We rent equipment to small body shops and joineries that sand and polish curved work by hand. They want a helper for a few weeks, not an automation project. We need a six-axis collaborative robot arm, supplied with a force sensor and a sanding head, that a customer bolts to a table and teaches by leading it by hand.

Our units travel in vans, stand in dust, get knocked and change users every few weeks. One person must be able to lift a unit, and our depots must be able to repair it. We expect to take 1,500 a year.

| Need | Target or limit |
|---|---|
| Payload at the tool flange, tools included | 6 kg |
| Reach, shoulder axis to wrist centre | 914 mm |
| Travel of every joint | one full turn either way |
| Joint speed: base and shoulder / elbow / wrists | 150 / 190 / 260°/s |
| Repeatability at full reach | ±0.1 mm |
| Sanding force | 30 N |
| Mass, complete | at most 25 kg |
| Footprint on the table, leads aside | within a 250 mm circle |
| Supply | 48 V DC; arm draws 250 W in typical work |
| Protection of the arm | IP54 |
| Power cut | holds its payload in every pose |
| Safety | ISO 10218-1, stop category 1 |
| Table | M8 slot nuts, four on a 176 mm circle |
| Tool face | ISO 9409-1-50-4-M6 |
| Dust extraction | 27 mm hose |
| Depot repair | a joint's electronics exchanged within an hour |
| Price, complete | at most €18,000 |

**Design reasoning**

## What 6 kg at full stretch asks of each joint

The reach is split into 418 mm of upper arm, 398 mm of forearm and a 98 mm wrist step: 914 mm. The flange stands another 89 mm to the side, so its longest lever about wrist 1 is √(98² + 89²) = 132 mm. About the elbow it is 530 mm, and about the shoulder 948 mm.

- **Shoulder:** 60 N × 0.948 m = 57 N m, plus the arm's own weight: an estimated 9.3 kg at 0.63 m, or 57 N m. Together about 115 N m.
- **Elbow:** 60 N × 0.530 m = 32 N m, plus 5.5 kg at 0.40 m. Together 53 N m.
- **Wrist 1, sanding:** 30 N × 0.160 m at the pad's edge, 15 N of drag × 0.243 m, and 5 N m of tool and wrist weight. Together 13.5 N m.

| Joint, N m | Need | Motor × ratio × 0.75 | Reducer, mean / peak | Rated |
|---|---|---|---|---|
| Base | 29 (30 N × 0.976 m, sanding sideways), plus acceleration | 135 | 140 / 217 | 135 |
| Shoulder | 115 | 135 | 140 / 217 | 135 |
| Elbow | 53 | 67.5 | 64 / 113 | 64 |
| Wrists | 13.5 | 19 | 14 / 36 | 14 |

The base joint's crossed roller bearing also carries the overturning moment, near 115 N m. Its tilting capacity is an estimated 258 N m.

## Six closed joints instead of belts

| Choice | Alternative, at the brief's limits | Why it loses |
|---|---|---|
| Motor inside each joint | Wrist motors at the elbow, with belts | Moving three 109 g motors relieves the elbow by 1.4 N m of 53, and belts must then cross turning joints |
| Strain wave reducers | Planetary gears with 3 arcmin of play | 0.8 mm of play at 914 mm, against ±0.1 mm |
| Pin brake with slip clutch | Friction brake lifted by a magnet | The magnet must beat the 139 N clutch spring; the pin's spring needs 0.81 N |
| Cast housings | Milling from solid | A shoulder housing needs a 131 × 116 × 137 mm block, 5.6 kg |
| Wires that twist in a tube | Slip rings | They add brushes to power and data, for endless turning that nobody asks for |

Three joint sizes serve six axes. Base and shoulder share one casting, and so do the three wrists. That spreads the dies over 3,000 large and 4,500 small housings a year, which the price needs. Contact is sensed from motor current, without joint torque sensors, for the same reason.

## Holding still without power

A catch plate turns with the rotor between two dry linings. When the solenoid lets go, a spring lifts a 6 mm pin into the plate's path. The clutch then slips before the reducer is hurt: 139 N × 0.35 × 2 faces × 17.1 mm × 121 = 201 N m at the shoulder, under the reducer's 217 N m peak. Friction differs from lining to lining, so each clutch is measured and set by its shim. With friction at 0.3 and 0.2 mm of wear it still holds 158 N m. The elbow then holds 77 N m and the wrists 24 N m.

The solenoid is held at 0.4 of its current. It pulls 8 N × 0.4² = 1.28 N and uses 5 W × 0.4² = 0.8 W, which helps the 250 W target.

The price of this brake is some sag. With three arms on the plate, the rotor may turn up to 120° before it is caught. That is 1° at the shoulder, or 16 mm at full reach; elbow and wrists add theirs. This can squeeze a hand under the pad, so its force must be measured; if it can hurt, shoulder and elbow need friction brakes after all, which grip at any angle, at the cost of room and holding power.

Opening a cap to free a brake by hand would be too slow if the arm has trapped someone. So each cap has a silicone button over the solenoid's plunger, recessed so that nobody frees a brake by leaning on it. A blunt 4 mm pin pushed into the button frees the brake, and is used only while the arm is held up. The pin is supplied on a cord, to hang at the table.

## Light links that don't come apart

The 25 kg limit calls for thin aluminium. Both links are waisted castings with 3.5 mm walls. The forearm narrows to 58 mm outside and 51 mm inside, a section modulus of 7,700 mm³. Even the elbow's full 113 N m peak gives only 15 MPa there, where cast A356-T6 endures about 60 MPa in fatigue. The bend at the elbow is cast in one with the forearm, which saves a joint.

Three fixed seams are bonded with epoxy and locked by screws, so the adhesive also seals them. At the shoulder's port, 217 N m / (π × 53² × 14 mm³) is 1.8 MPa in the bond. In return, a broken upper arm takes two housings and their glued-in stators with it.

| Pieces | Material | Process, and what it asks |
|---|---|---|
| Joint housings, upper arm, forearm | A356 | gravity die casting on sand cores; 1.2 mm of stock on housing seats |
| Base, mounting plate, flanges, carriers, adapters | 6061-T6 | turned and drilled; round shapes |
| Rotor shafts, cable tubes, brake pins | 42CrMo4 | turned; running seats ground |
| Clutch sleeves | 6061-T6 | turned from tube |
| Pressure rings, encoder shims | 301 strip | laser-cut, flat |
| Catch plates | spring steel | laser-cut |
| Solenoid / cable brackets | 304 / S355 | laser-cut and bent |
| Caps / cap discs | PC-ABS / PC | injection moulded / die-cut |
| Seam bands, brake buttons / gaskets | silicone / foam | moulded / die-cut |
| Heat blocks | 6063-T6 | sawn from an extrusion |
| Drive boards, tool board / brake springs | FR4 / spring steel | reflow-soldered / coiled |

Reducers, frameless motors, bearings, seals, solenoids, encoder rings, force sensor and sanding head are bought.

## Keeping dust out and wires in

At each turning seam, a stretched band runs on a PTFE glide ring. Behind it lie lip seals and O-rings. Gaskets close the large caps, and O-rings the wrist caps. The brake buttons are pressed into the caps, where the discs cover their rims, as glue doesn't hold on silicone.

A power pair and a signal harness run from board to board through each joint's cable tube. The shoulder's power pair is free over 243 mm, so a full turn twists it by 360° / 0.243 m = 1,480° a metre. A slack coil at the output shares the twist. The wrists' signal wires twist most, by 1,670° a metre. How long the wires last must be tested; if they break early, they need more free length.

The brakes and gate drivers have a separate stop line. The motors halt first, and the supply opens 0.5 s later. Turning motors can't keep the brakes open.

Leads for sensor and sander stay outside, in straps, so tools can be changed without opening the arm.

## Table end and sanding end

A 220 mm plate takes the table's bolts outside the 150 mm base. At the other end, one adapter joins the standard flange to the force sensor, and another joins the sensor to the sander. The sander's pad has eight dust holes, and its shroud takes the 27 mm hose.

## Bench assembly, depot repair

Each joint is built alone. Motor, reducer and output go in from the front; brake, encoders and board from the rear. The shoulder joins the base joint on the bench, where a straight driver reaches the screws that later face the base. Upper arm, elbow, forearm and wrists follow.

To change a board, the depot peels off the cap's disc, undoes three screws and lifts the cap. The cable bracket and one encoder ring come off next, then the board. Dowels and a key bring the new board and the ring back to their places. The cap's screws would let it go on three ways, so the fitter turns its button over the plunger, and tries it once the cap is closed.

## Check against the brief

| Target | Verdict |
|---|---|
| Payload 6 kg | Met at the flange: 115 of 135 N m at the shoulder, 53 of 64 at the elbow. With its centre 90 mm ahead, wrist 1 bears 60 N × 0.204 m = 12.2 of 14 N m. That leaves 1.8 for the wrist's own parts, which must be weighed to confirm the 90 mm |
| Reach | Met: 914 mm |
| Full turns | Missed at the shoulder, where the table is in the way, and at the elbow, where the folded wrist meets the upper arm. Elsewhere met for setting up, in poses that keep the tool clear of the links, but missed for constant cycling: the outside leads bend to an estimated 17 mm where lasting service asks 42, and the wrist loop over-twists; they need longer loops in swivelling guides, worked out for 42 mm |
| Speed | Missed under full load: an estimated 120°/s at the shoulder and 170°/s at the elbow at rated torque. Top speeds are for lighter loads. The wrists' speed under load is to be tested. Shoulder and elbow need faster windings, with up to a quarter more current; drive boards, wires and fuse must be worked out for it |
| Repeatability | To be tested |
| Sanding force | Not shown: wrist 1 needs 13.5 of 14 N m if the drag is half the sanding force. The drag and the force control are to be tested; above 17 N of drag, wrist 1 needs a larger reducer |
| Mass | Met by estimate: 20.4 kg |
| Footprint | Met: 220 mm |
| Supply | 48 V met; typical power to be tested. The controller paces moves in which more than shoulder and elbow work at rated torque |
| IP54 | To be tested |
| Power cut | Met in static torque, worn clutch included; sag as above |
| ISO 10218-1, stop category 1 | To be tested, above all contact sensing from motor current |
| Table, tool face, hose | Met: four M8 on 176 mm; 50-4-M6; 27 mm |
| Depot repair | To be tested |
| Leading by hand | To be tested, with the guiding button on the tool flange |
| Vans, knocks | To be tested, above all on the bonded seams; if these loosen, they need longer spigots |
| Price | Not costed. Shared castings, flat laser-cut pieces and sensing by current serve it; quotes for the bought parts and castings must settle it before release |

The model below still lacks the pin for the brake buttons, the faster motors and the lead guides. A trial of the brake buttons, the squeeze test and the ISO 10218-1 tests must come before any rental. Shoulder and elbow could turn fully only on a far taller, wider arm: will less do for you?

design.py (build123d, millimetres) builds the pieces and their assembly, and ends with product, the parts list, where each made piece names the folder of its shop programs. Its other words: bodies: what moves as one, the first standing still; joins: how the copies of a body hold; joints: a tree, each at 0 in the pose drawn; holds_by: the pair that keeps a setting, or hand, or load; stops: copies that meet at the end of a range; couples: gears, screws, belts and cables; springs: their two ends; order: each copy with the way it comes from, and how far; show: about six seconds of the product at work; stands: false if it is held, hung or bolted down; mounted: what a wall, door or bench holds; yearly: how many are made in a year; spec: the ratings, loads, sizes and flows of such a product; drives: what moves each axis; tools: tool points with their payload; unit: two parts of one bought reducer or screw; harnesses: wires and cables with their ends, holds and runs, cut to length. Part 1 of 3:

FILE: design.py
"""Six-axis collaborative arm, 6 kg and 914 mm, on a round plate, with force sensor and sanding head."""

import functools
import math

from build123d import *


# ---------------------------------------------------------------- axes and pose
SHOULDER_HEIGHT, UPPER_ARM, FOREARM = 96, 418, 398
UPPER_ARM_ASIDE, FOREARM_BACK, WRIST_STEP, FLANGE_REACH = 138, 114, 98, 89
LEAN, ELBOW_BEND, WRIST_1_TURN, WRIST_2_TURN, WRIST_3_TURN = 8, 104.5, -30.5, 17, -68

# ---------------------------------------------------------------- common to all joints
PITCH = {2: 0.4, 2.5: 0.45, 3: 0.5, 4: 0.7, 6: 1, 8: 1.25}
CLEAR = {2: 2.4, 2.5: 2.9, 3: 3.4, 4: 4.5, 6: 6.6, 8: 9}
LEAD_IN, BREAK = 0.5, 0.3  # chamfers
SLIP, SPIGOT_PLAY, BOND = 0.04, 0.1, 0.05  # play of a pilot, a link's spigot and a glued seat, on the diameter
JOURNAL_PRESS, DOWEL_PRESS, RUBBER_PRESS = 0.01, 0.01, 0.3  # interference of a ground journal (k5), a dowel (m6), and a lip seal, grommet or brake button
CUP_PRESS = 0.02  # the motor encoder's cup, N5 on k5: 0.014 to 0.032 tight
RUNNING_GAP, BAND_LAP, BAND_SEAT = 0.5, 3, 1  # at each turning seam, a band lies in a groove across the gap
BAND_UNDER, BAND_PLAY, GLIDE_T, GLIDE_PRESS = 1.9, 0.4, 0.5, 0.08  # the band's bore is under size, its width short of the groove
PORT_LEDGE = 2.5  # a spigot's stop
LAP_MORE, LINK_LAND, HEAD_SINK = 3, 3, 0.2  # a tube's spigot is longer than a flange's; its skin ends in a straight land; countersunk heads lie under flush
PILOT = 3  # the reducer's output in its flange
CARRIER_T, CARRIER_LIP, SEAL_W = 2, 1, 4
SEAT_RING = 13  # metal under the reducer's seat
GEAR_THREAD = 8.5
CAM_SETBACK, CAM_RECESS, CAM_WEB, CAM_PILOT = 1.5, 3, 6, 2  # wave generator
MAGNET_OVERHANG, COLLAR_W = 2, 2
WAVE_T, WAVE_PRESS, CLUTCH_WAVES, SHIM_T = 1.8, 0.1, 3.5, 1  # the slip clutch's wave spring as fitted, and the shim that sets it
CLUTCH_LIFT, PRESSURE_T, LINING_T, RING_PLAY = 0.6, 0.8, 0.5, 0.2  # a lined pressure ring on each side of the catch plate
KEYWAY_W, KEYWAY_DEEP = 4, 1  # in the rotor shaft's tail: it drives both pressure rings and the motor encoder's cup
END_PLAY = 0.2  # the cam's thrust lifts the rotor no further: then the bearing's wave spring lies flat
CATCH_LIFT, CATCH_T, CATCH_FILLET, CATCH_OVER = CLUTCH_LIFT + PRESSURE_T + LINING_T, 1.2, 3, 0.5  # the arms end just past the pin's axis
BRAKE_ANGLE, BRAKE_STROKE, HOLD_SHARE = 120, 3, 0.4  # a solenoid is held at this share of its rated current
PIN_D, PIN_LEN, PIN_BORE, PIN_BORE_DEEP, PIN_EDGE = 6, 9, 4.4, 7, 0.1
BUSH_D, BUSH_LEN, PIN_WELL, PIN_WELL_DEEP, VENT_D = 10, 8, 6.5, 9, 1.5  # the pin runs in a JIS B 5201 bush, bonded flush in a reamed seat of the housing; its spring stands in a well
PIN_TOP = 1  # released, the pin stands clear of the bush's top and the well's floor, so the solenoid's plunger closes fully
SPRING_D, SPRING_COILS, SPRING_FREE, SPRING_FITTED = 4, 17, 16.5, PIN_WELL_DEEP + PIN_TOP - PIN_LEN + PIN_BORE_DEEP
SOLENOID_LIFT, ANGLE_T, ANGLE_TOE, EAR_X = PIN_TOP + BRAKE_STROKE, 1.5, 4.5, 1  # the solenoid's bracket stands on two spacers
ANGLE_DOWEL, ANGLE_DOWEL_LEN, ANGLE_DOWEL_SEAT, ANGLE_DOWEL_STEP = 2, 10, 4, 4.25  # a dowel beside each spacer locates it
SOLENOID_Z, ROD_GAP, ROD_CLIP = 7.5, 1, (3, 0.6)  # its rod pushes on the pin's outer half, ROD_GAP outside the catch plate's arms
CLOCK_D, CLOCK_LEN, CLOCK_SEAT, CLOCK_Z, CLOCK_SLOT = 3, 6, 4, 3, 5  # a pin in each spigot enters a slot in its socket
LINK_PIN_SEAT = 4.5  # in a tube it stands out less, and its slot stays under the skin
ZERO_MARK = (1.5, 0.5)  # a drilled dot on the housing: the output's pin stands at it when the joint is at zero
POST_M, POST_STUD, POST_THREAD = 2.5, 6, 7.5
POST_ANGLES, POST_NOTCH, BOARD_POST_TURN = (60, 180, 300), 7, 17  # cap and cable bracket have their own posts, which pass clear through notches in the board
BOARD_DOWEL, BOARD_DOWEL_LEN, BOARD_DOWEL_SEAT, BOARD_DOWEL_ANGLES = 3, 24, 5.5, (45, 225)  # the board has a hole for the first and a slot for the second
BOARD_LIFT, BOARD_T, READER_H = 16, 1.6, 0.9
MOTOR_GAP, JOINT_GAP, MOTOR_SHIM, JOINT_SHIM = 0.5, 0.4, 0.5, 0.8  # the encoders' air gaps, and the middle grade of the shim that sets each
POLE_PAIRS, POLE_W, TRACK_STEP = 32, 1.5, 3.6  # what the iC-MU150 reads: a master track, and a nonius track inside it
READER_R = POLE_PAIRS * POLE_W / math.pi - TRACK_STEP / 2
RING_D, RING_DISC, RING_WALL, MOTOR_RING_H, JOINT_RING_H, RING_LIP = 34.5, 1.5, 1.25, 5.3, 7, 1
KEY_W, KEY_H = 2, 3  # the joint encoder's key, in a slot in the tube's end
TUBE_WALL, TUBE_SLIP, TUBE_CONE, TUBE_SEAL_W, GROMMET_T, GROMMET_LEN = 1, 0.01, 1.5, 3, 1, 5
BLOCK_W, BLOCK_FOOT, BLOCK_STEP, PIN_WAY, GAP_PAD = 14, (30, 36.5), 11, 3.5, (4.5, 2.5)  # heat block under the bridge: its pads lie on both sides of the motor plug's pins
PAD_SQUEEZE = 0.3
BRACKET_T, BRACKET_EYE, BRACKET_HUB, BRACKET_ARM, TAB_W, TAB_H, TAB_ANGLE = 2, 18, 28, 8, 4, 7.5, 60
CAP_WALL, CAP_LIP, CAP_PLAY, CAP_M, DISC_T, GASKET_T, GASKET_GAP = 2, 3.5, 0.2, 2, 1, 3, 2
CROWN_R, CAP_CORD = 16, 1.5  # a wrist's end is one round, from the barrel over the rim of its inset cap
WELL_D, WELL_WALL, WELL_FLOOR, DRAFT = 5.2, 1.5, 2.5, 1
LEAD_SLOT = (16, 8)  # passes the motor's plug
BUTTON_D, BUTTON_WALL, BUTTON_RIM, BUTTON_RIM_T, BUTTON_IN = 6, 0.75, 8, 0.8, 1.5  # the brake button, a cup in each cap; it stands BUTTON_IN nearer to the axis than the plunger, to stay under the wrist's disc
PLUNGER_OUT = 1.5  # the solenoid's plunger stands out behind while the brake is released
CORD, GROOVE_W, GROOVE_DEEP = 1, 1.5, 0.8  # O-rings on both faces of the reducer
MOUNT_W, MOUNT_T, MOUNT_H, MOUNT_EYE, MOUNT_M = 6, 2, 3, 6.5, 3  # screwed tie mount
CAST_STOCK = 1.2


class Size:
    """One size of joint. Its frame: the origin where the axes cross, +z toward the cap, +x out of the port."""

    def __init__(s, **sizes):
        vars(s).update(sizes)
        s.r = s.d / 2
        s.front = s.blend + BAND_LAP  # where the next link begins
        s.socket = s.port - s.blend
        s.band_r = s.r - BAND_SEAT
        s.glide_r = s.band_r - GLIDE_T
        s.seam_r = s.band_r - HEAD_SINK
        s.lap = s.socket + LAP_MORE
        s.z_out = -s.front - PILOT
        s.z_web = s.z_out - s.web
        s.z_gear = s.z_out + s.out_len
        s.z_seat = s.z_gear + CARRIER_T
        s.z_nose = s.z_out + CAM_SETBACK + CAM_RECESS + CAM_WEB
        s.z_bearing = s.z_gear + CARRIER_LIP
        s.z_seal = s.z_bearing + s.nose_bearing[2] + s.seal_cone
        s.z_stack = s.z_seal + SEAL_W + 1 + s.winding
        s.z_shoulder = s.z_stack + s.stack
        s.z_wall = s.z_shoulder + s.winding + 1.5
        s.z_slot = s.z_wall - 0.3 - LEAD_SLOT[1] / 2
        s.z_leads = s.z_wall - 3
        s.z_preload = s.z_wall + s.tail_bearing[2]
        s.z_lip = s.z_preload + s.bearing_wave[1] + END_PLAY
        s.z_rear = s.z_preload + s.rear_wall
        s.z_catch = s.z_rear + CATCH_LIFT
        s.z_wave = s.z_catch + CATCH_T + LINING_T + PRESSURE_T
        s.z_clip = s.z_wave + WAVE_T + SHIM_T
        s.z_board = s.z_rear + BOARD_LIFT
        s.z_cup = s.z_board - READER_H - MOTOR_GAP
        s.z_tail = s.z_cup - RING_DISC - MOTOR_SHIM
        s.z_steady = s.z_tail - END_PLAY - s.tube_bearing[2]
        s.z_tube_seal = s.z_steady - RUNNING_GAP - TUBE_SEAL_W
        s.z_ring = s.z_board + BOARD_T + READER_H + JOINT_GAP
        s.z_tube = s.z_ring + JOINT_RING_H - RING_LIP - JOINT_SHIM
        s.z_bracket = s.z_rear + s.cap_post
        s.z_cap = s.top - s.bevel
        s.z_face = s.z_cap - GASKET_GAP
        s.z_rim = s.z_face + s.inset
        s.sleeve_r = s.board_r = s.post_r + 3.5
        s.ear_y = s.solenoid[1] / 2 + 6
        s.rod_aside = CATCH_OVER + ROD_GAP + s.rod_d / 2
        s.clock = 180 + 180 / s.seam_screw[2]  # midway between two screws


# Bearings are (bore, outside, width); screws (thread, length, count), but a solenoid's (thread, length, ISO number), and those of a tube about the angle link_side from the cap; wave springs (waves, sheet, free height, newtons as fitted); catch arms (count, width at root, at tip).
# Rated torque: motor x ratio x 75 %, or the reducer's largest mean torque if that is less. Behind the motor, shoulder and elbow share all but clutch spring and board.
# At rated torque 48 V turn the shoulder 120 and the elbow 170 degrees a second; top speed is for lighter loads.
# Solenoids: coil (volts, watts) at 25 % duty, and pull (newtons 3 mm open, closed) at those volts.
ARM_DRIVE = dict(
    kit="Arm", stator_d=70, gap_d=51, rotor_bore=40, winding=5, rim=2, seal_d=47, seal_cone=2.5, shaft_bore=21, cam_pcd=28, cam_screw=(3, 12, 6),
    nose_bearing=(35, 44, 5), tail_bearing=(30, 42, 7), tube_bearing=(17, 26, 5), bearing_names=(6707, 6806, 6803), rear_wall=5,
    bearing_wave=(4, 0.5, 1.4, 40), clutch_d=38, pin_r=27.5, catch_arms=(3, 6, 4), spring_wire=0.3, brake_names=("Solenoid", "Brake spring"),
    solenoid=(30, 16, 14), yoke=1.2, coil_axis=7.9, plunger_d=5.5, rod_d=2, solenoid_screw=(3, 3, 7380), coil=(24, 5), pull=(1.6, 8), solenoid_grams=(24.4, 4.6),
    clip_t=1.5, clip_groove=28.6, clip_lug=5, clip_back=3.5, shim_d=42, post_r=37, cap_screw_r=29,
    tube_d=17, tube_seal_d=23, board_hole=19, board_flat=33, bundle=3.4)
SHOULDER = Size(
    name="Shoulder", own="Arm", d=116, blend=62, port=73, top=78, wall=3.5, bevel=4, cap_d=103, disc_d=90, mouth_d=96, spigot_d=106, seam_screw=(4, 10, 12),
    inset=0, link_screw=(4, 12, 5), link_side=180, cap_finish="#96958f plastic",
    gear=25, gear_d=110, ring_len=22, out_d=85, out_len=34, spline_d=64, gear_pcd=102, gear_screw=(4, 30, 12), out_pcd=77, out_screw=(4, 12, 16),
    web=4, stack=25, cap_post=32, pocket_r=53, jacket=True, motor_nm=1.5, motor_amps=10, motor_wire="AWG16", plug_lead=(41, 45), twist_lead=(243, 226), motor_lead=95, brake_lead=26, crest=12,
    mount_r=26, slack_coil=((0.5, 190, 12), (0.9, 125, 10), (1, 60, 7)),
    ratio=120, gear_mean=140, rated=135, peak=217, speed=150, brake_wave=(CLUTCH_WAVES, 0.5, 4.2, 139), gear_grams=(600, 560, 150), motor_grams=(400, 148), **ARM_DRIVE)
ELBOW = Size(
    name="Elbow", own="Elbow", d=100, blend=54, port=64, top=78, wall=3.5, bevel=5, cap_d=88, disc_d=75, mouth_d=82, spigot_d=92, seam_screw=(3, 8, 12),
    inset=0, link_screw=(3, 10, 5), link_side=180, cap_finish="#96958f plastic",
    gear=20, gear_d=90, ring_len=20.5, out_d=70, out_len=29, spline_d=52, gear_pcd=84, gear_screw=(3, 30, 12), out_pcd=62, out_screw=(3, 10, 16),
    web=4, stack=10, cap_post=42, pocket_r=45, jacket=True, motor_nm=0.75, motor_amps=7.2, motor_wire="AWG18", plug_lead=(44, 55), twist_lead=(235, 220), motor_lead=95, brake_lead=26, crest=10,
    mount_r=22, slack_coil=((0.45, 270, 13), (0.85, 205, 14), (1, 135, 11), (1, 65, 7)),
    ratio=120, gear_mean=64, rated=64, peak=113, speed=190, brake_wave=(CLUTCH_WAVES, 0.4, 4.1, 68), gear_grams=(380, 330, 100), motor_grams=(192, 72), **ARM_DRIVE)
WRIST = Size(
    name="Wrist", own="Wrist", d=78, blend=43, port=52, top=58, wall=3, bevel=6, cap_d=68, disc_d=56, mouth_d=66, spigot_d=70, seam_screw=(3, 8, 8),
    inset=4, link_screw=(3, 10, 3), link_side=0, cap_finish="#c6c4bc plastic",
    gear=14, gear_d=70, ring_len=16.5, out_d=50, out_len=23.5, spline_d=34, gear_pcd=64, gear_screw=(3, 25, 8), out_pcd=44, out_screw=(3, 10, 8),
    web=3, stack=8, cap_post=32, pocket_r=32, jacket=False, motor_nm=0.25, motor_amps=3.4, motor_wire="AWG22", plug_lead=(32, 39), twist_lead=(240, 216), motor_lead=87, brake_lead=20, crest=7,
    mount_r=17, slack_coil=((0.5, 400, 9), (0.95, 330, 10), (1.15, 265, 9), (1.15, 200, 7), (1.1, 135, 6), (1, 65, 5)),
    ratio=100, gear_mean=14, rated=14, peak=36, speed=260, brake_wave=(CLUTCH_WAVES, 0.25, 4.6, 30), gear_grams=(220, 150, 40), motor_grams=(83, 26),
    kit="Wrist", stator_d=50, gap_d=35, rotor_bore=28, winding=4, rim=1.6, seal_d=35, seal_cone=1.5, shaft_bore=14.5, cam_pcd=19.5, cam_screw=(2.5, 10, 4),
    nose_bearing=(25, 32, 4), tail_bearing=(25, 32, 4), tube_bearing=(12, 18, 4), bearing_names=(6705, 6705, 6701), rear_wall=6,
    bearing_wave=(4, 0.3, 1, 15), clutch_d=32, pin_r=22.5, catch_arms=(2, 5, 3), spring_wire=0.25, brake_names=("Wrist solenoid", "Wrist brake spring"),
    solenoid=(20, 12, 11), yoke=1, coil_axis=6.3, plunger_d=4, rod_d=1.5, solenoid_screw=(2, 3, 4762), coil=(12, 3), pull=(0.8, 4), solenoid_grams=(10.2, 1.7),
    clip_t=1.2, clip_groove=23.9, clip_lug=4.4, clip_back=3, shim_d=35, post_r=29, cap_screw_r=22,
    tube_d=12, tube_seal_d=16, board_hole=14, board_flat=28.5, bundle=2)
JOINTS = (SHOULDER, SHOULDER, ELBOW, WRIST, WRIST, WRIST)

# ---------------------------------------------------------------- links: rows of (distance from the inner axis, diameter)
BEND_END = 54  # the forearm and its bend at the elbow are one casting
UPPER_ARM_ROWS = [(120, 110), (170, 95), (222, 88), (290, 94)]
FOREARM_ROWS = [(BEND_END, WRIST.d), (130, 71), (220, 58), (285, 66)]
UPPER_ARM_WALL, FOREARM_WALL = 3.5, 3.5
SPIGOT_WALL = 7

# ---------------------------------------------------------------- plate and base
PLATE_D, PLATE_T, PLATE_EDGE, TABLE_PCD, TABLE_ANGLE = 220, 12, 1, 176, 10
BASE_D, BASE_FOOT, BASE_BORE, BASE_PCD, BASE_SINK = 150, 20, 88, 132, 11  # four M8 and two dowels on 132
DOWEL_D, DOWEL_LEN, DOWEL_SEAT, DOWEL_HOLE, DOWEL_SLOT = 8, 16, 7, 10, 1  # a dowel that only clocks enters a slot, longer than wide by DOWEL_SLOT
BASE_SEAL, BASE_CORD, BASE_GROOVE_W, BASE_GROOVE_DEEP = 112, 1.5, 2, 1.2  # O-ring under the base, inside its bolts
GLAND_M, GLAND_PITCH, GLAND_Z, GLAND_FLAT, GLAND_H, GLAND_THREAD = 14, 1.5, 11, 73.5, 21, 9
GLAND_KEY, BASE_CABLE_D = 17, 8  # the gland's corners turn clear of the plate
EARTH_ANGLE, EARTH_R, EARTH_Z, EARTH_POCKET = 90, 49, 8, 10  # earth screw in a pocket underneath

# ---------------------------------------------------------------- tool stack, in the frame of wrist 3
ISO_D, ISO_RECESS, ISO_DEEP, ISO_PCD, ISO_PIN, ISO_THREAD = 63, 31.5, 6, 50, 6, 9  # ISO 9409-1-50-4-M6
TOOL_D, TOOL_BORE, TOOL_FLOOR = 76, 64, -75
PLUG_Z, PLUG_FLAT, PLUG_SPOT_D, PLUG_M, BUTTON_ANGLE, SOCKET_ANGLE = -67, 37, 16, 8, 90, 270
TOOL_BOARD_D, TOOL_BOARD_LIFT, TOOL_BOARD_SCREWS = 54, 3, ((21, 0), (-21, 0))
TOOL_BOARD_SOCKETS = {"J1": (-12, 9), "J2": (0, -11), "J3": (0, 17), "J4": (15, -13)}
LABEL_ANGLE, LABEL_Z, LABEL_ARC, LABEL_H, LABEL_T = 168, -71, 36, 18, 0.3  # rating plate
TOOL_SIGNALS = ("TOOL_A", "TOOL_B", "IN1", "IN0", "TOOL_24V", "OUT1", "OUT0", "GND")  # pins 1 to 8 of the M8 socket
ADAPTER_D, ADAPTER_TOP, SENSOR_TOP, ADAPTER_GRIP = 74, -84, -100, 5
SENSOR_D, SENSOR_H, SENSOR_PCD, SENSOR_GRIP, LUG_ANGLE, LUG_R = 76, 22, 64, 6, 80, 52
SENSOR_PIN, SENSOR_PIN_LEN, SENSOR_PIN_SEAT, SENSOR_PIN_ANGLE = 4, 8, 5, 22.5  # the sensor fits one way round
SANDER_TOP, SANDER_SPIGOT, SANDER_SOCKET, SANDER_SCREWS = -126, 66, 10, 4
SANDER_D, SANDER_FOOT, SANDER_GROOVES, SANDER_VENTS = 74, -212, (-140, -157, -173, -189), -205
BOX_R, BOX_W, BOX_TOP, BOX_FOOT, PANEL_ANGLE, PANEL_Z = 70, 36, -138, -198, 168, -148.5
PANEL_W, PANEL_H, PANEL_SINK, KEY_D, KEY_STEP, LAMP_ANGLE, LAMP_Z, LAMP_D = 28, 12, 4, 6, 8, 152, -187, 10
PAD_D, PAD_TOP, PAD_BACK, PAD_T = 125, -229, 3, 11
PAD_HOLES, PAD_HOLE_D, PAD_HOLE_PCD = 8, 10, 65  # dust holes of a 125 mm eight-hole pad
SKIRT_PCD, SKIRT_VENTS, SKIRT_VENT_D, SHROUD_WALL = 102, 20, 3.5, 2
DUCT_ANGLE, DUCT_ROOT, DUCT_OVAL, DUCT_END, DUCT_D = 6, (32, -221), (30, 13), (88, -207), 28  # root and end are (r, z)
CUFF_D, CUFF_LEN, CUFF_TILT, HOSE_D = 44, 32, 30, 27

# ---------------------------------------------------------------- straps: (place along the link, width, bore of the eye)
LEADS_D = 10  # the bundle of three outside leads
UPPER_STRAP, FORE_STRAP, WRIST_STRAP, STRAP_T = (220, 22, LEADS_D), (170, 20, LEADS_D), (47.5, 8, LEADS_D), 1.5
STRAP_RIDGE_W, STRAP_RIDGE_T = 8, 1  # the narrow closing turn round the middle of the two wide straps
ANCHOR_W, ANCHOR_T, ANCHOR_BRIDGE, ANCHOR_SLOT = 19, 1.5, (10, 5, 5), (5, 2)  # stick-on tie mounts at shoulder and sander

UP, DOWN = (Align.CENTER, Align.CENTER, Align.MIN), (Align.CENTER, Align.CENTER, Align.MAX)
OUTWARD, FLIP = Rot(0, 90, 0), Rot(180, 0, 0)  # turn +z to +x; turn +z to -z


# ================================================================ features
def broken(points):
    """An outline of (r, z) in which each corner given as (r, z, c) is chamfered by c."""
    out = []
    for k, (r, z, *cut) in enumerate(points):
        for other in (points[k - 1], points[(k + 1) % len(points)]) if cut else ():
            share = cut[0] / math.dist(other[:2], (r, z))
            out.append((r + (other[0] - r) * share, z + (other[1] - z) * share))
        if not cut:
            out.append((r, z))
    return out


def section(points):
    """Half the section of a round piece about z."""
    with BuildSketch(Plane.XZ) as half:
        with BuildLine():
            Polyline(broken(points), close=True)
        make_face()
    return half.sketch


def turned(points):
    with BuildPart() as body:
        revolve(section(points), Axis.Z)
    return body.part


def ring(bore, outside, width):
    with BuildPart() as body:
        with BuildSketch():
            Circle(outside / 2)
            Circle(bore / 2, mode=Mode.SUBTRACT)
        extrude(amount=width)
    return body.part


def polar(r, angle, z=0):
    return Rot(0, 0, angle) * Pos(r, 0, z)


def circle_of(pcd, count, z, half_step=False):
    return [polar(pcd / 2, (k + half_step / 2) * 360 / count, z) for k in range(count)]


def radial(r, count, z):
    return [place * OUTWARD for place in circle_of(2 * r, count, z)]


def flipped(places):
    return [place * FLIP for place in places]


def drilled_depth(m, depth):
    return depth + 1.6 * PITCH[m]


@functools.cache
def tapped_hole(m, depth):
    """A blind thread below z = 0, with its tap drill running on."""
    with BuildPart() as hole:
        Cylinder(m / 2, depth, align=DOWN)
        Cylinder((m - PITCH[m]) / 2, drilled_depth(m, depth), align=DOWN)
    return hole.part


def countersink_d(s):
    """Where the cone of an ISO 10642 head meets the collar's outside."""
    return 2.24 * s.seam_screw[0] + 2 * HEAD_SINK


def countersunk_hole(s):
    clear, sink = CLEAR[s.seam_screw[0]] / 2, countersink_d(s) / 2
    return turned([(0, 0.4), (sink + 0.4, 0.4), (clear, clear - sink), (clear, -6), (0, -6)])


@functools.cache
def socket_cut(s):
    """What is cut from a collar on z = 0 to take an output flange: end face, band seat, bore, the ring of countersunk holes and the slot for the spigot's pin."""
    bore, count = s.spigot_d / 2, s.seam_screw[2]
    with BuildPart() as cut:
        revolve(section([(0, 0), (bore, 0), (bore, s.socket, LEAD_IN), (s.band_r, s.socket), (s.band_r, 0), (s.r + 2, 0), (s.r + 2, s.socket + 5), (0, s.socket + 5)]), Axis.Z)
        with Locations(radial(s.band_r, count, s.socket / 2)):
            add(countersunk_hole(s))
        with Locations(polar(bore, s.clock, s.socket)):
            Box(2 * (s.r - bore), CLOCK_D + SLIP, CLOCK_SLOT, align=DOWN)
    return cut.part


def link_screws(s, r, z, turn=0):
    count, step = s.link_screw[2], 360 / s.seam_screw[2]
    return [polar(r, turn + s.link_side + step * (k - count // 2), z) * OUTWARD for k in range(count)]


def link_socket_cut(s):
    """What is cut from a collar on z = 0 to take a tube. The collar keeps its skin, and butts on the tube's in one fine seam."""
    bore, floor = s.spigot_d / 2, -LAP_MORE - RUNNING_GAP
    with BuildPart() as cut:
        revolve(section([(0, floor), (bore, floor), (bore, s.socket, LEAD_IN), (s.r + 2, s.socket), (s.r + 2, s.socket + 5), (0, s.socket + 5)]), Axis.Z)
        with Locations(link_screws(s, s.r, s.socket / 2)):
            add(countersunk_hole(s))
        with BuildSketch(Plane.XY.offset(s.socket)):
            with Locations(polar(bore, s.clock)):
                SlotCenterToCenter(2 * (CLOCK_LEN - LINK_PIN_SEAT), CLOCK_D + SLIP)
        extrude(amount=-CLOCK_SLOT)
    return cut.part


def clock_pin(s, seam, way, turn=0):
    """Where the pin stands out of a spigot; turn is the angle of its socket's x."""
    return polar(s.spigot_d / 2, turn - way * s.clock, seam + way * CLOCK_Z) * OUTWARD


def dowel_slot(d, depth):
    """A sliding fit for a dowel below z = 0, drawn out along x."""
    with BuildPart() as slot:
        with BuildSketch():
            SlotCenterToCenter(DOWEL_SLOT, d + SLIP)
        extrude(amount=-depth)
    return slot.part


def swept_tee(r, c):
    """A barrel along z and a branch along x, all of radius r, that flow together within c of the middle."""
    arc, near = Edge.make_three_point_arc, c * (1 - math.sqrt(0.5))
    port = {k: arc((c, -r, 0), (c, 0, k * r), (c, r, 0)) for k in (1, -1)}
    faces = [Face.extrude(arc((0, -r, -c), (-r, 0, -c), (0, r, -c)), (0, 0, 2 * c)), Face(Wire(port.values()))]
    for k in (1, -1):
        rim = [arc((0, -r, k * c), (side * r, 0, k * c), (0, r, k * c)) for side in (1, -1)]
        cheek = [Edge.make_line((0, k * r, -c), (0, k * r, c)), *(arc((0, k * r, side * c), (near, k * r, side * near), (c, k * r, 0)) for side in (1, -1))]
        faces += [Face.revolve(port[k], 90, Axis((c, 0, k * c), (0, k, 0))), Face(Wire(cheek)), Face(Wire(rim))]
    return Solid(Shell(faces)).fix()


def port_of(s):
    """The floor of a housing's socket: z out of the port, x toward the cap."""
    return Plane((s.blend, 0, 0), x_dir=(0, 0, 1), z_dir=(1, 0, 0)).location


def brake_of(s):
    return polar(s.pin_r, BRAKE_ANGLE, s.z_rear)


def solenoid_of(s, z=0):
    return brake_of(s) * Pos(s.rod_aside, 0, z)


def solenoid_ears(s):
    return [solenoid_of(s) * Pos(EAR_X, side * s.ear_y) for side in (1, -1)]


def solenoid_dowels(s):
    return [solenoid_of(s) * Pos(EAR_X, side * (s.ear_y - ANGLE_DOWEL_STEP)) for side in (1, -1)]


def block_screws(s, z):
    """Only the bridges of shoulder and elbow need a heat block."""
    return [Pos(BLOCK_FOOT[1] - 2.75, board_sockets(s)["J3"][1] + side * (BLOCK_W / 2 - 3), z) for side in (1, -1) if s is not WRIST]


def zero_mark(s):
    return polar(s.r, s.clock, BAND_LAP - s.blend) * OUTWARD


def posts(s, z):
    return [polar(s.post_r, angle, z) for angle in POST_ANGLES]


def board_posts(s, z):
    return [Rot(0, 0, BOARD_POST_TURN) * place for place in posts(s, z)]


def board_dowels(s, z):
    return [polar(s.post_r - DOWEL_SLOT / 2, angle, z) for angle in BOARD_DOWEL_ANGLES]


def cap_screws(s, z):
    return [polar(s.cap_screw_r, angle, z) for angle in POST_ANGLES]


# ================================================================ castings
def crown_r(s, z):
    """The radius of a wrist's round end at z."""
    return s.r - CROWN_R + math.sqrt(CROWN_R**2 - (z - s.blend) ** 2)


def housing_skin(s):
    """The outside of a joint housing, with stock on its three ends."""
    rim = crown_r(s, s.z_rim) if s.inset else s.cap_d / 2 + 0.3
    with BuildPart() as skin:
        add(swept_tee(s.r, s.blend))
        with BuildSketch(Plane.XZ):  # the shoulder that draws in toward the cap
            with BuildLine():
                TangentArc((s.r, s.blend), (rim, s.z_rim), tangent=(0, 1))
                Polyline((rim, s.z_rim), (rim - 1, s.z_rim + CAST_STOCK), (0, s.z_rim + CAST_STOCK + 3), (0, s.blend), (s.r, s.blend))
            make_face()
        revolve(axis=Axis.Z)
        with Locations(Pos(0, 0, -s.blend) * FLIP * Rot(0, 0, 90)):
            add(cast_collar(s.r, BAND_LAP - RUNNING_GAP))
        with Locations(port_of(s) * Rot(0, 0, 90)):
            add(cast_collar(s.r, s.socket))
    return skin.part


def cast_collar(r, length):
    """A collar as cast: longer by the stock, its end drafted."""
    return turned([(0, 0), (r, 0), (r, length + CAST_STOCK), (0, length + CAST_STOCK + r / 10)])


def housing_room(s):
    """What the sand core leaves: the bores less their stock, the jacket round the motor sleeve, the board room and the port."""
    k, inner, ledge = CAST_STOCK, s.r - s.wall, min(s.spigot_d / 2 - PORT_LEDGE, s.pocket_r)
    z_ring, z_end = s.z_seat + SEAT_RING, s.z_rim + 8
    z_floor = z_ring if s.jacket else s.z_rear - 1
    gear, stator, winding, eye, mouth = s.gear_d / 2 - k, s.stator_d / 2 - k, winding_room(s) / 2 - k, shaft_eye(s) / 2 - k, (s.mouth_d - s.inset) / 2 - k
    with BuildPart() as room:
        with Locations(port_of(s)):
            add(turned([(0, s.socket + 12), (ledge, s.socket + 12), (ledge, -LAP_MORE - 1), (s.pocket_r, -LAP_MORE - 5), (s.pocket_r, 0.4 * s.r - s.blend), (0, 0.4 * s.r - s.blend)]))
        revolve(section([(0, -s.front), (s.r - 0.5, -s.front), (s.r - 0.5, z_ring - 3), (inner - 1, z_ring + 0.5), (s.sleeve_r, z_ring + 0.5, 1.5), (s.sleeve_r, s.z_rear + k), (0, s.z_rear + k)]), Axis.Z, mode=Mode.SUBTRACT)
        revolve(section([
            (0, -s.front - 10), (gear, -s.front - 10), (gear, s.z_seat - k, 1.5), (stator, s.z_seat - k), (winding, s.z_shoulder - k), (winding, s.z_wall - k, 1.5), (eye, s.z_wall - k),
            (eye, s.z_rear + k), (s.sleeve_r, s.z_rear + k), (s.sleeve_r, z_floor + 0.5, 1), (inner, z_floor + 0.5, 1), (inner, s.blend - 3), (mouth, s.z_rim - 2), (mouth, z_end), (0, z_end)]), Axis.Z)
    return room.part


def winding_room(s):
    return s.stator_d - s.rim


def shaft_eye(s):
    return s.tail_bearing[1] - 3


def housing_bore(s):
    """Seats of reducer, stator and rear bearing, all H7 and cut in one clamping."""
    face, gear, stator, bearing = RUNNING_GAP - s.front, s.gear_d / 2, (s.stator_d + BOND) / 2, s.tail_bearing[1] / 2
    return [(s.glide_r, face), (gear, face, LEAD_IN), (gear, s.z_seat), (stator, s.z_seat, LEAD_IN), (stator, s.z_shoulder), (winding_room(s) / 2, s.z_shoulder), (winding_room(s) / 2, s.z_wall),
            (bearing, s.z_wall, BREAK), (bearing, s.z_lip), (shaft_eye(s) / 2, s.z_lip), (shaft_eye(s) / 2, s.z_rear)]


def cap_seat(s):
    """From the mouth outward: the gasket's face, or the recess for an inset cap and its O-ring."""
    recess = (s.cap_d + CAP_PLAY) / 2
    return [(s.mouth_d / 2, s.z_face), *([(recess, s.z_face), (recess, s.z_rim, BREAK)] if s.inset else []), (s.r, s.z_rim)]


def make_housing(s, port_cut):
    """One casting for each size of joint; its port is machined for a tube or for the next joint's flange."""
    m, _, count = s.gear_screw
    with BuildPart() as housing:
        add(housing_skin(s))
        add(housing_room(s), mode=Mode.SUBTRACT)
        revolve(section([(0, -s.front - 12), (s.r + 2, -s.front - 12), (s.r + 2, -s.blend), (s.glide_r, -s.blend), *housing_bore(s), (s.mouth_d / 2, s.z_rear), *cap_seat(s),
                         (s.r, s.top + 5), (0, s.top + 5)]), Axis.Z, mode=Mode.SUBTRACT)
        with Locations(port_of(s)):
            add(port_cut(s), mode=Mode.SUBTRACT)
        with Locations(flipped(circle_of(s.gear_pcd, count, s.z_seat, True))):
            add(tapped_hole(m, GEAR_THREAD), mode=Mode.SUBTRACT)
        with Locations(posts(s, s.z_rear) + board_posts(s, s.z_rear) + solenoid_ears(s) + block_screws(s, s.z_rear)):
            add(tapped_hole(POST_M, POST_THREAD), mode=Mode.SUBTRACT)
        with Locations(board_dowels(s, s.z_rear)):
            Cylinder(BOARD_DOWEL / 2, BOARD_DOWEL_SEAT, align=DOWN, mode=Mode.SUBTRACT)
        with Locations(solenoid_dowels(s)):
            Cylinder(ANGLE_DOWEL / 2, ANGLE_DOWEL_SEAT, align=DOWN, mode=Mode.SUBTRACT)
        with Locations(brake_of(s)):  # seat of the brake pin's bush, and a vented well under the pin
            Cylinder((BUSH_D + BOND) / 2, BUSH_LEN, align=DOWN, mode=Mode.SUBTRACT)
            Cylinder(PIN_WELL / 2, PIN_WELL_DEEP, align=DOWN, mode=Mode.SUBTRACT)
            Cylinder(VENT_D / 2, s.z_rear - s.z_wall, align=DOWN, mode=Mode.SUBTRACT)
        with Locations(zero_mark(s)):
            Cylinder(ZERO_MARK[0] / 2, 2 * ZERO_MARK[1], mode=Mode.SUBTRACT)
        with BuildSketch(Plane.YZ.offset(lead_slot_floor(s))):  # the motor leads pass into the port
            with Locations((0, s.z_slot)):
                SlotOverall(*LEAD_SLOT)
        extrude(amount=s.sleeve_r + 1 - lead_slot_floor(s), mode=Mode.SUBTRACT)
    return housing.part


def lead_slot_floor(s):
    return winding_room(s) / 2 - 2


class Link:
    """A waisted tube along z. Its spigots: (size of joint, seam, the way it points, angle of its socket's x)."""

    def __init__(link, rows, wall, *spigots):
        link.ends, link.wall = [spigot[:3] for spigot in spigots], wall
        link.pins = [clock_pin(*spigot) for spigot in spigots]
        link.screws = [(s.link_screw[0], link_screws(s, s.spigot_d / 2, seam + way * s.socket / 2, turn)) for s, seam, way, turn in spigots]
        link.rows = sorted(rows + [(seam - way * LINK_LAND, s.d) for s, seam, way in link.ends])

    def curve(link, inset=0, short=0):
        """The skin, or a curve inside it that stops short of each spigot."""
        ways = {seam - way * LINK_LAND: way for _, seam, way in link.ends}
        return [(d / 2 - inset, z - short * ways.get(z, 0)) for z, d in link.rows]

    def radius_at(link, z):
        edge = Edge.make_spline([Vector(p) for p in link.curve()], [Vector(0, 1)] * 2)
        return min((edge @ (k / 400) for k in range(401)), key=lambda p: abs(p.Y - z)).X


UPPER_LINK = Link(UPPER_ARM_ROWS, UPPER_ARM_WALL, (SHOULDER, SHOULDER.port, -1, -90), (ELBOW, UPPER_ARM - ELBOW.port, 1, -90))
FORE_LINK = Link(FOREARM_ROWS, FOREARM_WALL, (WRIST, FOREARM - WRIST.port, 1, 90))


def spigot_outline(s, seam, way):
    """From the bore at a link's tip, over spigot and shoulder, to its skin. The spigot is bonded with epoxy, which also seals the seam;
    a joint's peak torque shears it by 1.8 MPa at the shoulder, 1.3 at the elbow and 0.8 at the wrist."""
    tip, r = seam + way * s.lap, (s.spigot_d - SPIGOT_PLAY) / 2
    return [(s.spigot_d / 2 - SPIGOT_WALL, tip), (r, tip, LEAD_IN), (r, seam), (s.r, seam, BREAK), (s.r, seam - way * LINK_LAND)]


def link_body(link, end_outline):
    inside = link.curve(link.wall, 9)
    with BuildPart() as body:
        with BuildSketch(Plane.XZ):
            with BuildLine():
                Spline(link.curve(), tangents=((0, 1), (0, 1)))
                Spline(inside, tangents=((0, 1), (0, 1)))
                for s, seam, way in link.ends:
                    Polyline(broken([inside[-1 if way > 0 else 0], (s.spigot_d / 2 - SPIGOT_WALL, seam - way), *end_outline(s, seam, way)]))
                if link is FORE_LINK:  # here its bend goes on
                    Line(inside[0], link.curve()[0])
            make_face()
        revolve(axis=Axis.Z)
    return body.part


def spigot_screws(s, seam, way):
    return radial(s.spigot_d / 2, s.seam_screw[2], seam + way * s.socket / 2)


def make_link(link):
    with BuildPart() as tube:
        add(link_body(link, spigot_outline))
        for m, places in link.screws:
            with Locations(places):
                Cylinder(m / 2, SPIGOT_WALL + 1, align=DOWN, mode=Mode.SUBTRACT)
        with Locations(link.pins):
            Cylinder(CLOCK_D / 2, LINK_PIN_SEAT, align=DOWN, mode=Mode.SUBTRACT)
    return tube.part


BEND_START = ELBOW.front + ELBOW.socket - FOREARM_BACK  # y of the floor of the forearm's socket
BEND_SOCKET = Plane((0, BEND_START, 0), x_dir=(0, 0, 1), z_dir=(0, -1, 0)).location


def bend_loft(hollow):
    """The quarter turn from the elbow joint into the forearm's tube, or the room in it."""
    end_wall, rings = ELBOW.r - ELBOW.spigot_d / 2 + PORT_LEDGE, []
    for step in range(9):
        a = math.radians(90 * step / 8)
        throat, back = (Vector(0, BEND_START - (BEND_START + side * WRIST.r) * math.sin(a), BEND_END - (BEND_END - side * ELBOW.r) * math.cos(a)) for side in (1, -1))
        across = (throat - back).normalized()
        wall = end_wall - (end_wall - FOREARM_WALL) * math.sin(a) if hollow else 0
        rings.append(Wire.make_circle((throat - back).length / 2 - wall, Plane((throat + back) / 2, x_dir=across, z_dir=across.cross(Vector(1, 0, 0)))))
    return Solid.make_loft(rings)


def bend_room():
    with BuildPart() as room:
        add(bend_loft(True))
        with Locations(BEND_SOCKET):
            Cylinder(ELBOW.spigot_d / 2 - PORT_LEDGE, ELBOW.socket + 20, align=UP)
    return room.part


def cast_bend():
    with BuildPart() as bend:
        add(bend_loft(False))
        with Locations(BEND_SOCKET):
            add(cast_collar(ELBOW.r, ELBOW.socket))
        add(bend_room(), mode=Mode.SUBTRACT)
    return bend.part


def make_forearm():
    """The elbow's peak torque stresses its root by 8 MPa."""
    with BuildPart() as forearm:
        add(cast_bend())
        with Locations(BEND_SOCKET):
            add(socket_cut(ELBOW), mode=Mode.SUBTRACT)
        add(make_link(FORE_LINK))
    return forearm.part


# ================================================================ plate and base
def base_bolts(z):
    return circle_of(BASE_PCD, 4, z, True)


def base_dowels(z):
    return circle_of(BASE_PCD, 2, z)


def table_bolts(z):
    return [Rot(0, 0, TABLE_ANGLE) * place for place in circle_of(TABLE_PCD, 4, z)]


M8_SINK_D, TABLE_SINK = 14, 8
GLAND_PLACE = polar(GLAND_FLAT, -90, GLAND_Z) * OUTWARD
EARTH_PLACE = polar(EARTH_R, EARTH_ANGLE, EARTH_Z) * FLIP
EARTH_THREAD = 8.5
BASE_SOCKET = Pos(0, 0, BASE_FOOT) * Rot(0, 0, -90)


def make_plate():
    with BuildPart() as plate:
        Cylinder(PLATE_D / 2, PLATE_T, align=UP)
        chamfer(plate.edges().sort_by(Axis.Z)[-1], PLATE_EDGE)
        with Locations(table_bolts(PLATE_T)):  # M8 into the table's slot nuts
            CounterBoreHole(CLEAR[8] / 2, M8_SINK_D / 2, TABLE_SINK)
        with Locations(base_bolts(PLATE_T)):  # M8 threads
            Hole(4)
        with Locations(base_dowels(PLATE_T)):  # 8 H7
            Hole(DOWEL_D / 2, DOWEL_SEAT)
    return plate.part


def base_outline():
    s, top = SHOULDER, BASE_FOOT + SHOULDER.socket
    return [(BASE_BORE / 2, 0, LEAD_IN), (BASE_D / 2, 0, LEAD_IN), (BASE_D / 2, BASE_FOOT, 1.5), (s.band_r, BASE_FOOT), (s.band_r, top), (s.spigot_d / 2, top, LEAD_IN),
            (s.spigot_d / 2, BASE_FOOT), (BASE_BORE / 2, BASE_FOOT)]


def make_base():
    with BuildPart() as base:
        revolve(section(base_outline()), Axis.Z)
        with Locations(BASE_SOCKET):
            add(socket_cut(SHOULDER), mode=Mode.SUBTRACT)
        with Locations(base_bolts(BASE_FOOT)):
            CounterBoreHole(CLEAR[8] / 2, M8_SINK_D / 2, BASE_SINK)
        hole, slot = flipped(base_dowels(0))
        with Locations(hole):
            Cylinder((DOWEL_D + SLIP) / 2, DOWEL_HOLE, align=DOWN, mode=Mode.SUBTRACT)
        with Locations(slot):
            add(dowel_slot(DOWEL_D, DOWEL_HOLE), mode=Mode.SUBTRACT)
        add(ring(BASE_SEAL, BASE_SEAL + 2 * BASE_GROOVE_W, BASE_GROOVE_DEEP), mode=Mode.SUBTRACT)
        with Locations(GLAND_PLACE):  # flat and M14 x 1.5 for the cable gland
            Box(2 * BASE_FOOT, BASE_D / 2, 5, align=UP, mode=Mode.SUBTRACT)
            Cylinder(GLAND_M / 2, GLAND_THREAD, align=DOWN, mode=Mode.SUBTRACT)
            Cylinder((GLAND_M - GLAND_PITCH) / 2, GLAND_FLAT - BASE_BORE / 2 + 2, align=DOWN, mode=Mode.SUBTRACT)
        with BuildSketch():
            with Locations(polar(EARTH_R - 10, EARTH_ANGLE)):
                SlotCenterToCenter(20, EARTH_POCKET)
        extrude(amount=EARTH_Z, mode=Mode.SUBTRACT)
        with Locations(EARTH_PLACE):
            add(tapped_hole(4, EARTH_THREAD), mode=Mode.SUBTRACT)
    return base.part


# ================================================================ made pieces of a joint, each in the joint's frame
def flange_outline(s):
    tip, rim, recess = -s.front - s.socket, (s.spigot_d - SPIGOT_PLAY) / 2, s.out_d / 2
    return [(s.tube_d / 2, s.z_web), (recess + 0.5, s.z_web), (recess + 0.5, tip, BREAK), (rim, tip, LEAD_IN), (rim, -s.front, BREAK), (recess, -s.front, BREAK), (recess, s.z_out), (s.tube_d / 2, s.z_out, BREAK)]


def flange_thread(s):
    m, length, _ = s.seam_screw
    return round(s.spigot_d / 2 - s.seam_r + length + 1.6 * PITCH[m], 1)


def groove_bore(s):
    return s.spline_d + 2


def output_screws(s):
    return flipped(circle_of(s.out_pcd, s.out_screw[2], s.z_web, True))


def mount_place(s):
    return Pos(s.mount_r, 0, s.z_web) * Rot(0, 0, -90) * FLIP


def make_output_flange(s):
    with BuildPart() as flange:
        revolve(section(flange_outline(s)), Axis.Z)
        with Locations(output_screws(s)):
            Cylinder(CLEAR[s.out_screw[0]] / 2, s.web, align=DOWN, mode=Mode.SUBTRACT)
        with Locations(spigot_screws(s, -s.front, -1)):
            add(tapped_hole(s.seam_screw[0], flange_thread(s)), mode=Mode.SUBTRACT)
        with Locations((0, 0, s.z_out - GROOVE_DEEP)):
            add(ring(groove_bore(s), groove_bore(s) + 2 * GROOVE_W, GROOVE_DEEP), mode=Mode.SUBTRACT)
        with Locations(clock_pin(s, -s.front, -1)):
            Cylinder(CLOCK_D / 2, CLOCK_SEAT, align=DOWN, mode=Mode.SUBTRACT)
        with Locations(mount_place(s) * Pos(0, MOUNT_EYE)):  # the screw's threadlocker seals it
            Cylinder(MOUNT_M / 2, s.web, align=DOWN, mode=Mode.SUBTRACT)
    return flange.part


def tube_outline(s):
    """Turned down at the front for the flange; ground at the rear for seal, bearing and encoder ring, with a cone that leads into the seal."""
    r, bore, seat, z_step = s.tube_d / 2, s.tube_d / 2 - TUBE_WALL, (s.tube_d - TUBE_SLIP) / 2, s.z_tube_seal - 2
    return [(bore, s.z_web), (r - BOND / 2, s.z_web, BREAK), (r - BOND / 2, s.z_out), (r + 0.5, s.z_out), (r + 0.5, z_step), (seat, z_step), (seat, s.z_tube - TUBE_CONE), (r - 0.4, s.z_tube), (bore, s.z_tube)]


def make_cable_tube(s):
    with BuildPart() as tube:
        revolve(section(tube_outline(s)), Axis.Z)
        with Locations((s.tube_d / 2, 0, s.z_tube)):
            Box(4 * TUBE_WALL, KEY_W, KEY_H, align=DOWN, mode=Mode.SUBTRACT)
    return tube.part


def carrier_outline(s):
    """The wave generator centres it: the rotor is turned while the reducer's screws are drawn tight."""
    seat, seal, rim, hub = (s.nose_bearing[1] + BOND) / 2, s.seal_d / 2, (s.gear_d - SPIGOT_PLAY) / 2, s.z_seal + SEAL_W
    return [(seat - 1.2, s.z_gear), (rim, s.z_gear), (rim, s.z_seat, LEAD_IN), (seal + 2.5, s.z_seat), (seal + 2.5, hub, BREAK), (seal, hub, BREAK), (seal, s.z_seal), (seat, s.z_seal, BREAK),
            (seat, s.z_bearing), (seat - 1.2, s.z_bearing)]


def gear_screws(s, z):
    return flipped(circle_of(s.gear_pcd, s.gear_screw[2], z, True))


def carrier_groove(s):
    return s.out_d + 3


def make_bearing_carrier(s):
    with BuildPart() as carrier:
        revolve(section(carrier_outline(s)), Axis.Z)
        with Locations(gear_screws(s, s.z_gear)):
            Hole(CLEAR[s.gear_screw[0]] / 2)
        with Locations((0, 0, s.z_gear)):
            add(ring(carrier_groove(s), carrier_groove(s) + 2 * GROOVE_W, GROOVE_DEEP), mode=Mode.SUBTRACT)
    return carrier.part


def shaft_outline(s):
    """A 30 degree cone leads into the outer seal. The inner seal and the tube's bearing are pressed into the tail."""
    nose, seat, tail, bore = (s.nose_bearing[0] + JOURNAL_PRESS) / 2, (s.rotor_bore - SLIP) / 2, (s.tail_bearing[0] + JOURNAL_PRESS) / 2, s.shaft_bore / 2
    z_step, z_collar, cone = s.z_seal - s.seal_cone, s.z_shoulder + MAGNET_OVERHANG, seat - s.seal_cone * math.tan(math.radians(30))
    collar, steady, seal = s.rotor_bore / 2 + 1.5, (s.tube_bearing[1] - JOURNAL_PRESS) / 2, s.tube_seal_d / 2
    return [(bore, s.z_nose), (nose, s.z_nose, BREAK), (nose, z_step), (cone, z_step), (seat, s.z_seal), (seat, z_collar), (collar, z_collar), (collar, z_collar + COLLAR_W, BREAK), (tail + 1, z_collar + COLLAR_W),
            (tail + 1, s.z_wall), (tail, s.z_wall), (tail, s.z_tail, BREAK), (steady, s.z_tail, BREAK), (steady, s.z_steady), (seal, s.z_steady, BREAK), (seal, s.z_tube_seal), (bore, s.z_tube_seal)]


def clip_groove(s):
    """(from, width) of the DIN 471 groove; the wave spring pushes the clip against its outer flank."""
    return s.z_clip - 0.1, s.clip_t + 0.1


def keyway_floor(s):
    return s.tail_bearing[0] / 2 - KEYWAY_DEEP


def cam_thread(s):
    return s.cam_screw[1] - CAM_WEB + 1


def cam_screws(s, z):
    return flipped(circle_of(s.cam_pcd, s.cam_screw[2], z))

def make_rotor_shaft(s):
    z, width = clip_groove(s)
    with BuildPart() as shaft:
        revolve(section(shaft_outline(s)), Axis.Z)
        with Locations((0, 0, z)):
            add(ring(s.clip_groove, s.shim_d, width), mode=Mode.SUBTRACT)
        with BuildSketch(Plane.YZ.offset(keyway_floor(s))):
            SlotCenterPoint((0, s.z_tail), (0, s.z_rear), KEYWAY_W)
        extrude(amount=2 * KEYWAY_DEEP, mode=Mode.SUBTRACT)
        with Locations(cam_screws(s, s.z_nose)):
            add(tapped_hole(s.cam_screw[0], cam_thread(s)), mode=Mode.SUBTRACT)
    return shaft.part


def sleeve_outline(s):
    """It carries the clutch on the rear bearing's inner ring."""
    bore, outside, length = (s.tail_bearing[0] + SPIGOT_PLAY) / 2, inner_ring_r(*s.tail_bearing[:2]) - 0.15, s.rear_wall + CLUTCH_LIFT
    return [(bore, 0, BREAK), (outside, 0), (outside, length), (bore, length)]


def make_clutch_sleeve(s):
    with BuildPart() as sleeve:
        revolve(section(sleeve_outline(s)), Axis.Z)
    return sleeve.part


def make_pressure_ring(s):
    """Its tab slides in the shaft's keyway, so that only the linings rub."""
    with BuildPart() as disc:
        with BuildSketch():
            Circle(s.clutch_d / 2)
            Circle((s.tail_bearing[0] + RING_PLAY) / 2, mode=Mode.SUBTRACT)
            with Locations((keyway_floor(s) + RING_PLAY / 2, 0)):
                Rectangle(2 * KEYWAY_DEEP, KEYWAY_W - RING_PLAY, align=(Align.MIN, Align.CENTER))
        extrude(amount=PRESSURE_T)
    return disc.part


def make_catch_plate(s):
    """A narrow, springy ring with light arms: it gives when it strikes the pin, and keeps the blow at top speed near 1 kN, or 90 MPa on the bush's seat.
    At that speed the pin rises 1 mm or more between two arms."""
    hub, tip, (count, root, end) = s.clutch_d / 2, s.pin_r + CATCH_OVER, s.catch_arms
    with BuildPart() as star:
        with BuildSketch() as flat:
            Circle(hub)
            with PolarLocations(0, count, start_angle=BRAKE_ANGLE + 180 / count):
                Polygon((hub - 1, -root / 2), (tip, -end / 2), (tip, end / 2), (hub - 1, root / 2), align=None)
            corners = lambda near: [v for v in flat.vertices() if abs(v.Y) > 0.5 and abs(math.hypot(v.X, v.Y) - near) < 0.2]
            fillet(corners(hub), CATCH_FILLET)
            fillet(corners(tip), BREAK)
            Circle(s.tail_bearing[0] / 2 + 0.15, mode=Mode.SUBTRACT)
        extrude(amount=CATCH_T)
    return star.part


def gap_shim(bore, outside, key, thickness):
    """Lies in an encoder ring's hub, open at the key. It is cut in grades of 0.1 mm: the fitter gauges the seat's height against the reader's, and picks the one that gives the air gap within 0.05."""
    with BuildPart() as shim:
        with BuildSketch():
            Circle((outside - SPIGOT_PLAY) / 2)
            Circle(bore / 2, mode=Mode.SUBTRACT)
            Rectangle(outside, key + 2 * RING_PLAY, align=(Align.MIN, Align.CENTER), mode=Mode.SUBTRACT)
        extrude(amount=thickness)
    return shim.part


def make_motor_ring_shim(s):
    return gap_shim(s.tail_bearing[0] - 3.5, s.tail_bearing[0], KEYWAY_W, MOTOR_SHIM)


def make_joint_ring_shim(s):
    return gap_shim(s.tube_d - 2 * TUBE_WALL, s.tube_d, KEY_W, JOINT_SHIM)


def pin_outline():
    """A cup round its spring. Engaged, 5 mm of it stay in the bush, and the arm strikes its solid head 2.5 mm above the bush."""
    r, foot = (PIN_D - SLIP) / 2, PIN_TOP - PIN_LEN
    return [(0, foot + PIN_BORE_DEEP), (PIN_BORE / 2, foot + PIN_BORE_DEEP), (PIN_BORE / 2, foot), (r, foot, BREAK), (r, PIN_TOP, PIN_EDGE), (0, PIN_TOP)]


def make_brake_pin():
    with BuildPart() as pin:
        revolve(section(pin_outline()), Axis.Z)
    return pin.part


def make_brake_spring(s):
    """Pushes 0.81 N released and 0.52 N engaged, nine times the weight of pin and plunger; in the wrist 0.38 and 0.24 N."""
    return ring(SPRING_D - 2 * s.spring_wire, SPRING_D, SPRING_FITTED)


def solenoid_screws(s, x, z=0):
    """The two threads in the back of a solenoid that stands on z."""
    return [Pos(x, 0, z + share * s.solenoid[0]) * OUTWARD for share in (0.25, 0.75)]


def angle_leg(s):
    """Width and height of the leg that carries the solenoid."""
    width = s.solenoid[1] - 4
    return width, SOLENOID_Z - SOLENOID_LIFT + 0.75 * s.solenoid[0] + width / 2


def angle_foot(s):
    with BuildSketch() as foot:
        with Locations((-ANGLE_TOE, 0)):
            RectangleRounded(ANGLE_TOE + s.coil_axis - ANGLE_T, 2 * s.ear_y + 7, 3, align=(Align.MIN, Align.CENTER))
        Circle(ROD_CLIP[0] / 2 + 0.3, mode=Mode.SUBTRACT)
        with Locations((EAR_X, s.ear_y), (EAR_X, -s.ear_y)):
            Circle(CLEAR[POST_M] / 2, mode=Mode.SUBTRACT)
    return foot.sketch


def angle_dowel_holes(s):
    return [solenoid_of(s, -ANGLE_T).inverse() * place for place in solenoid_dowels(s)]


def make_solenoid_bracket(s):
    """Its foot is the brake pin's upper stop. The dowel holes are reamed after bending, from the leg's face: at worst the rod comes 0.55 mm nearer to the arms."""
    t, (width, height) = ANGLE_T, angle_leg(s)
    with BuildPart() as bracket:
        extrude(angle_foot(s), amount=t)
        with BuildSketch(Plane.XZ):
            with Locations((s.coil_axis - t, 2 * t)):
                Circle(2 * t)
                Circle(t, mode=Mode.SUBTRACT)
                Rectangle(2 * t, 2 * t, align=(Align.MIN, Align.MAX), mode=Mode.INTERSECT)
        extrude(amount=width / 2, both=True)
        with BuildSketch(Plane.YZ.offset(s.coil_axis)):
            with Locations((0, height - width / 2)):
                Circle(width / 2)
                Rectangle(width, height - width / 2 - 2 * t, align=(Align.CENTER, Align.MAX))
        extrude(amount=t)
        with Locations(angle_dowel_holes(s)):
            Hole((ANGLE_DOWEL + SLIP) / 2, t)
        with Locations(solenoid_screws(s, s.coil_axis + t, SOLENOID_Z - SOLENOID_LIFT)):
            Hole(CLEAR[s.solenoid_screw[0]] / 2)
    return bracket.part


def block_outline():
    """The extrusion's section, (x, z) over the housing's rear face. It reaches in over catch plate and circlip."""
    x, top, (heel, toe) = board_sockets(SHOULDER)["J3"][0], BOARD_LIFT - GAP_PAD[1] + PAD_SQUEEZE, BLOCK_FOOT
    way, land, over_catch, over_clip = PIN_WAY / 2, PIN_WAY / 2 + GAP_PAD[0], CATCH_LIFT + CATCH_T + 1, 9.5
    return [(heel, 0), (toe, 0), (toe, BLOCK_STEP), (x + land, BLOCK_STEP), (x + land, top), (x + way, top), (x + way, top - 1.5), (x - way, top - 1.5), (x - way, top), (x - land, top),
            (x - land, over_clip), (x - land + 2, over_clip), (x, over_catch), (heel, over_catch)]


def make_heat_block():
    """Leads the bridge's heat into the housing: about 4 K a watt, or 24 K at the shoulder's rated current."""
    with BuildPart() as block:
        with BuildSketch(Plane.XZ.offset(-board_sockets(SHOULDER)["J3"][1])):
            Polygon(*block_outline(), align=None)
        extrude(amount=BLOCK_W / 2, both=True)
        with Locations(block_screws(SHOULDER, BLOCK_STEP)):
            Hole(CLEAR[POST_M] / 2)
    return block.part


BOARD_SCREW_HOLE = 2.7


def board_sockets(s):
    """J1, J2: 48 V on the port's and the tube's side. J3: motor. J4: brake. J5, J6: signals on the port's and the tube's side."""
    spot = lambda angle: tuple(polar((s.board_r + RING_D / 2) / 2 - 1, angle).position)[:2]
    return {"J1": (s.board_flat - 5.5, 4), "J2": spot(270), "J3": (s.board_flat - 8, -10), "J4": spot(157), "J5": (s.board_flat - 7.5, 15), "J6": spot(238)}


def make_drive_board(s):
    with BuildPart() as board:
        with BuildSketch():
            Circle(s.board_r)
            Circle(s.board_hole / 2, mode=Mode.SUBTRACT)
            with Locations((s.board_flat, 0)):  # bus and motor leads come up from the port
                Rectangle(s.board_r, 2 * s.board_r, align=(Align.MIN, Align.CENTER), mode=Mode.SUBTRACT)
            with Locations(polar(s.pin_r + s.rod_aside + s.coil_axis - s.solenoid[2] - RUNNING_GAP, BRAKE_ANGLE)):  # the solenoid stands through the board
                RectangleRounded(s.board_r, s.solenoid[1] + 2, 1, align=(Align.MIN, Align.CENTER), mode=Mode.SUBTRACT)
            with Locations(posts(s, 0)):
                SlotCenterPoint((POST_NOTCH, 0), (0, 0), POST_NOTCH, mode=Mode.SUBTRACT)
            with Locations(board_posts(s, 0)):
                Circle(BOARD_SCREW_HOLE / 2, mode=Mode.SUBTRACT)
            hole, slot = board_dowels(s, 0)
            with Locations(hole):
                Circle((BOARD_DOWEL + SLIP) / 2, mode=Mode.SUBTRACT)
            with Locations(slot):
                SlotCenterToCenter(DOWEL_SLOT, BOARD_DOWEL + SLIP, mode=Mode.SUBTRACT)
        extrude(amount=BOARD_T)
    return board.part


def tab_root(s):
    """Where the bracket's tab starts to bend down beside the bundle."""
    return s.bundle / 2 + 2 * BRACKET_T


def bracket_flat(s, tab_end):
    with BuildSketch() as flat:
        Circle(BRACKET_HUB / 2)
        with Locations([polar(s.post_r / 2, angle) for angle in POST_ANGLES]):
            SlotCenterToCenter(s.post_r, BRACKET_ARM)
        Circle(s.board_r, mode=Mode.INTERSECT)
        Circle(BRACKET_EYE / 2, mode=Mode.SUBTRACT)
        with Locations(polar(tab_end, TAB_ANGLE)):
            Rectangle(BRACKET_HUB / 2 - tab_end, TAB_W, align=(Align.MIN, Align.CENTER))
        with Locations(posts(s, 0)):
            Circle(CLEAR[POST_M] / 2, mode=Mode.SUBTRACT)
    return flat.sketch


def make_cable_bracket(s):
    t, root = BRACKET_T, tab_root(s)
    with BuildPart() as bracket:
        extrude(bracket_flat(s, root), amount=t)
        with BuildSketch(Plane(Rot(0, 0, TAB_ANGLE) * Plane.XZ.location)):  # the tab for the tie, bent toward the tube
            with Locations((root, -t)):
                Circle(2 * t)
                Circle(t, mode=Mode.SUBTRACT)
                Rectangle(2 * t, 2 * t, align=(Align.MAX, Align.MIN), mode=Mode.INTERSECT)
            with Locations((root - t, -t)):
                Rectangle(t, TAB_H - 2 * t, align=(Align.MAX, Align.MAX))
        extrude(amount=TAB_W / 2, both=True)
        with Locations(cap_screws(s, t)):
            Hole(CAP_M / 2)
    return bracket.part
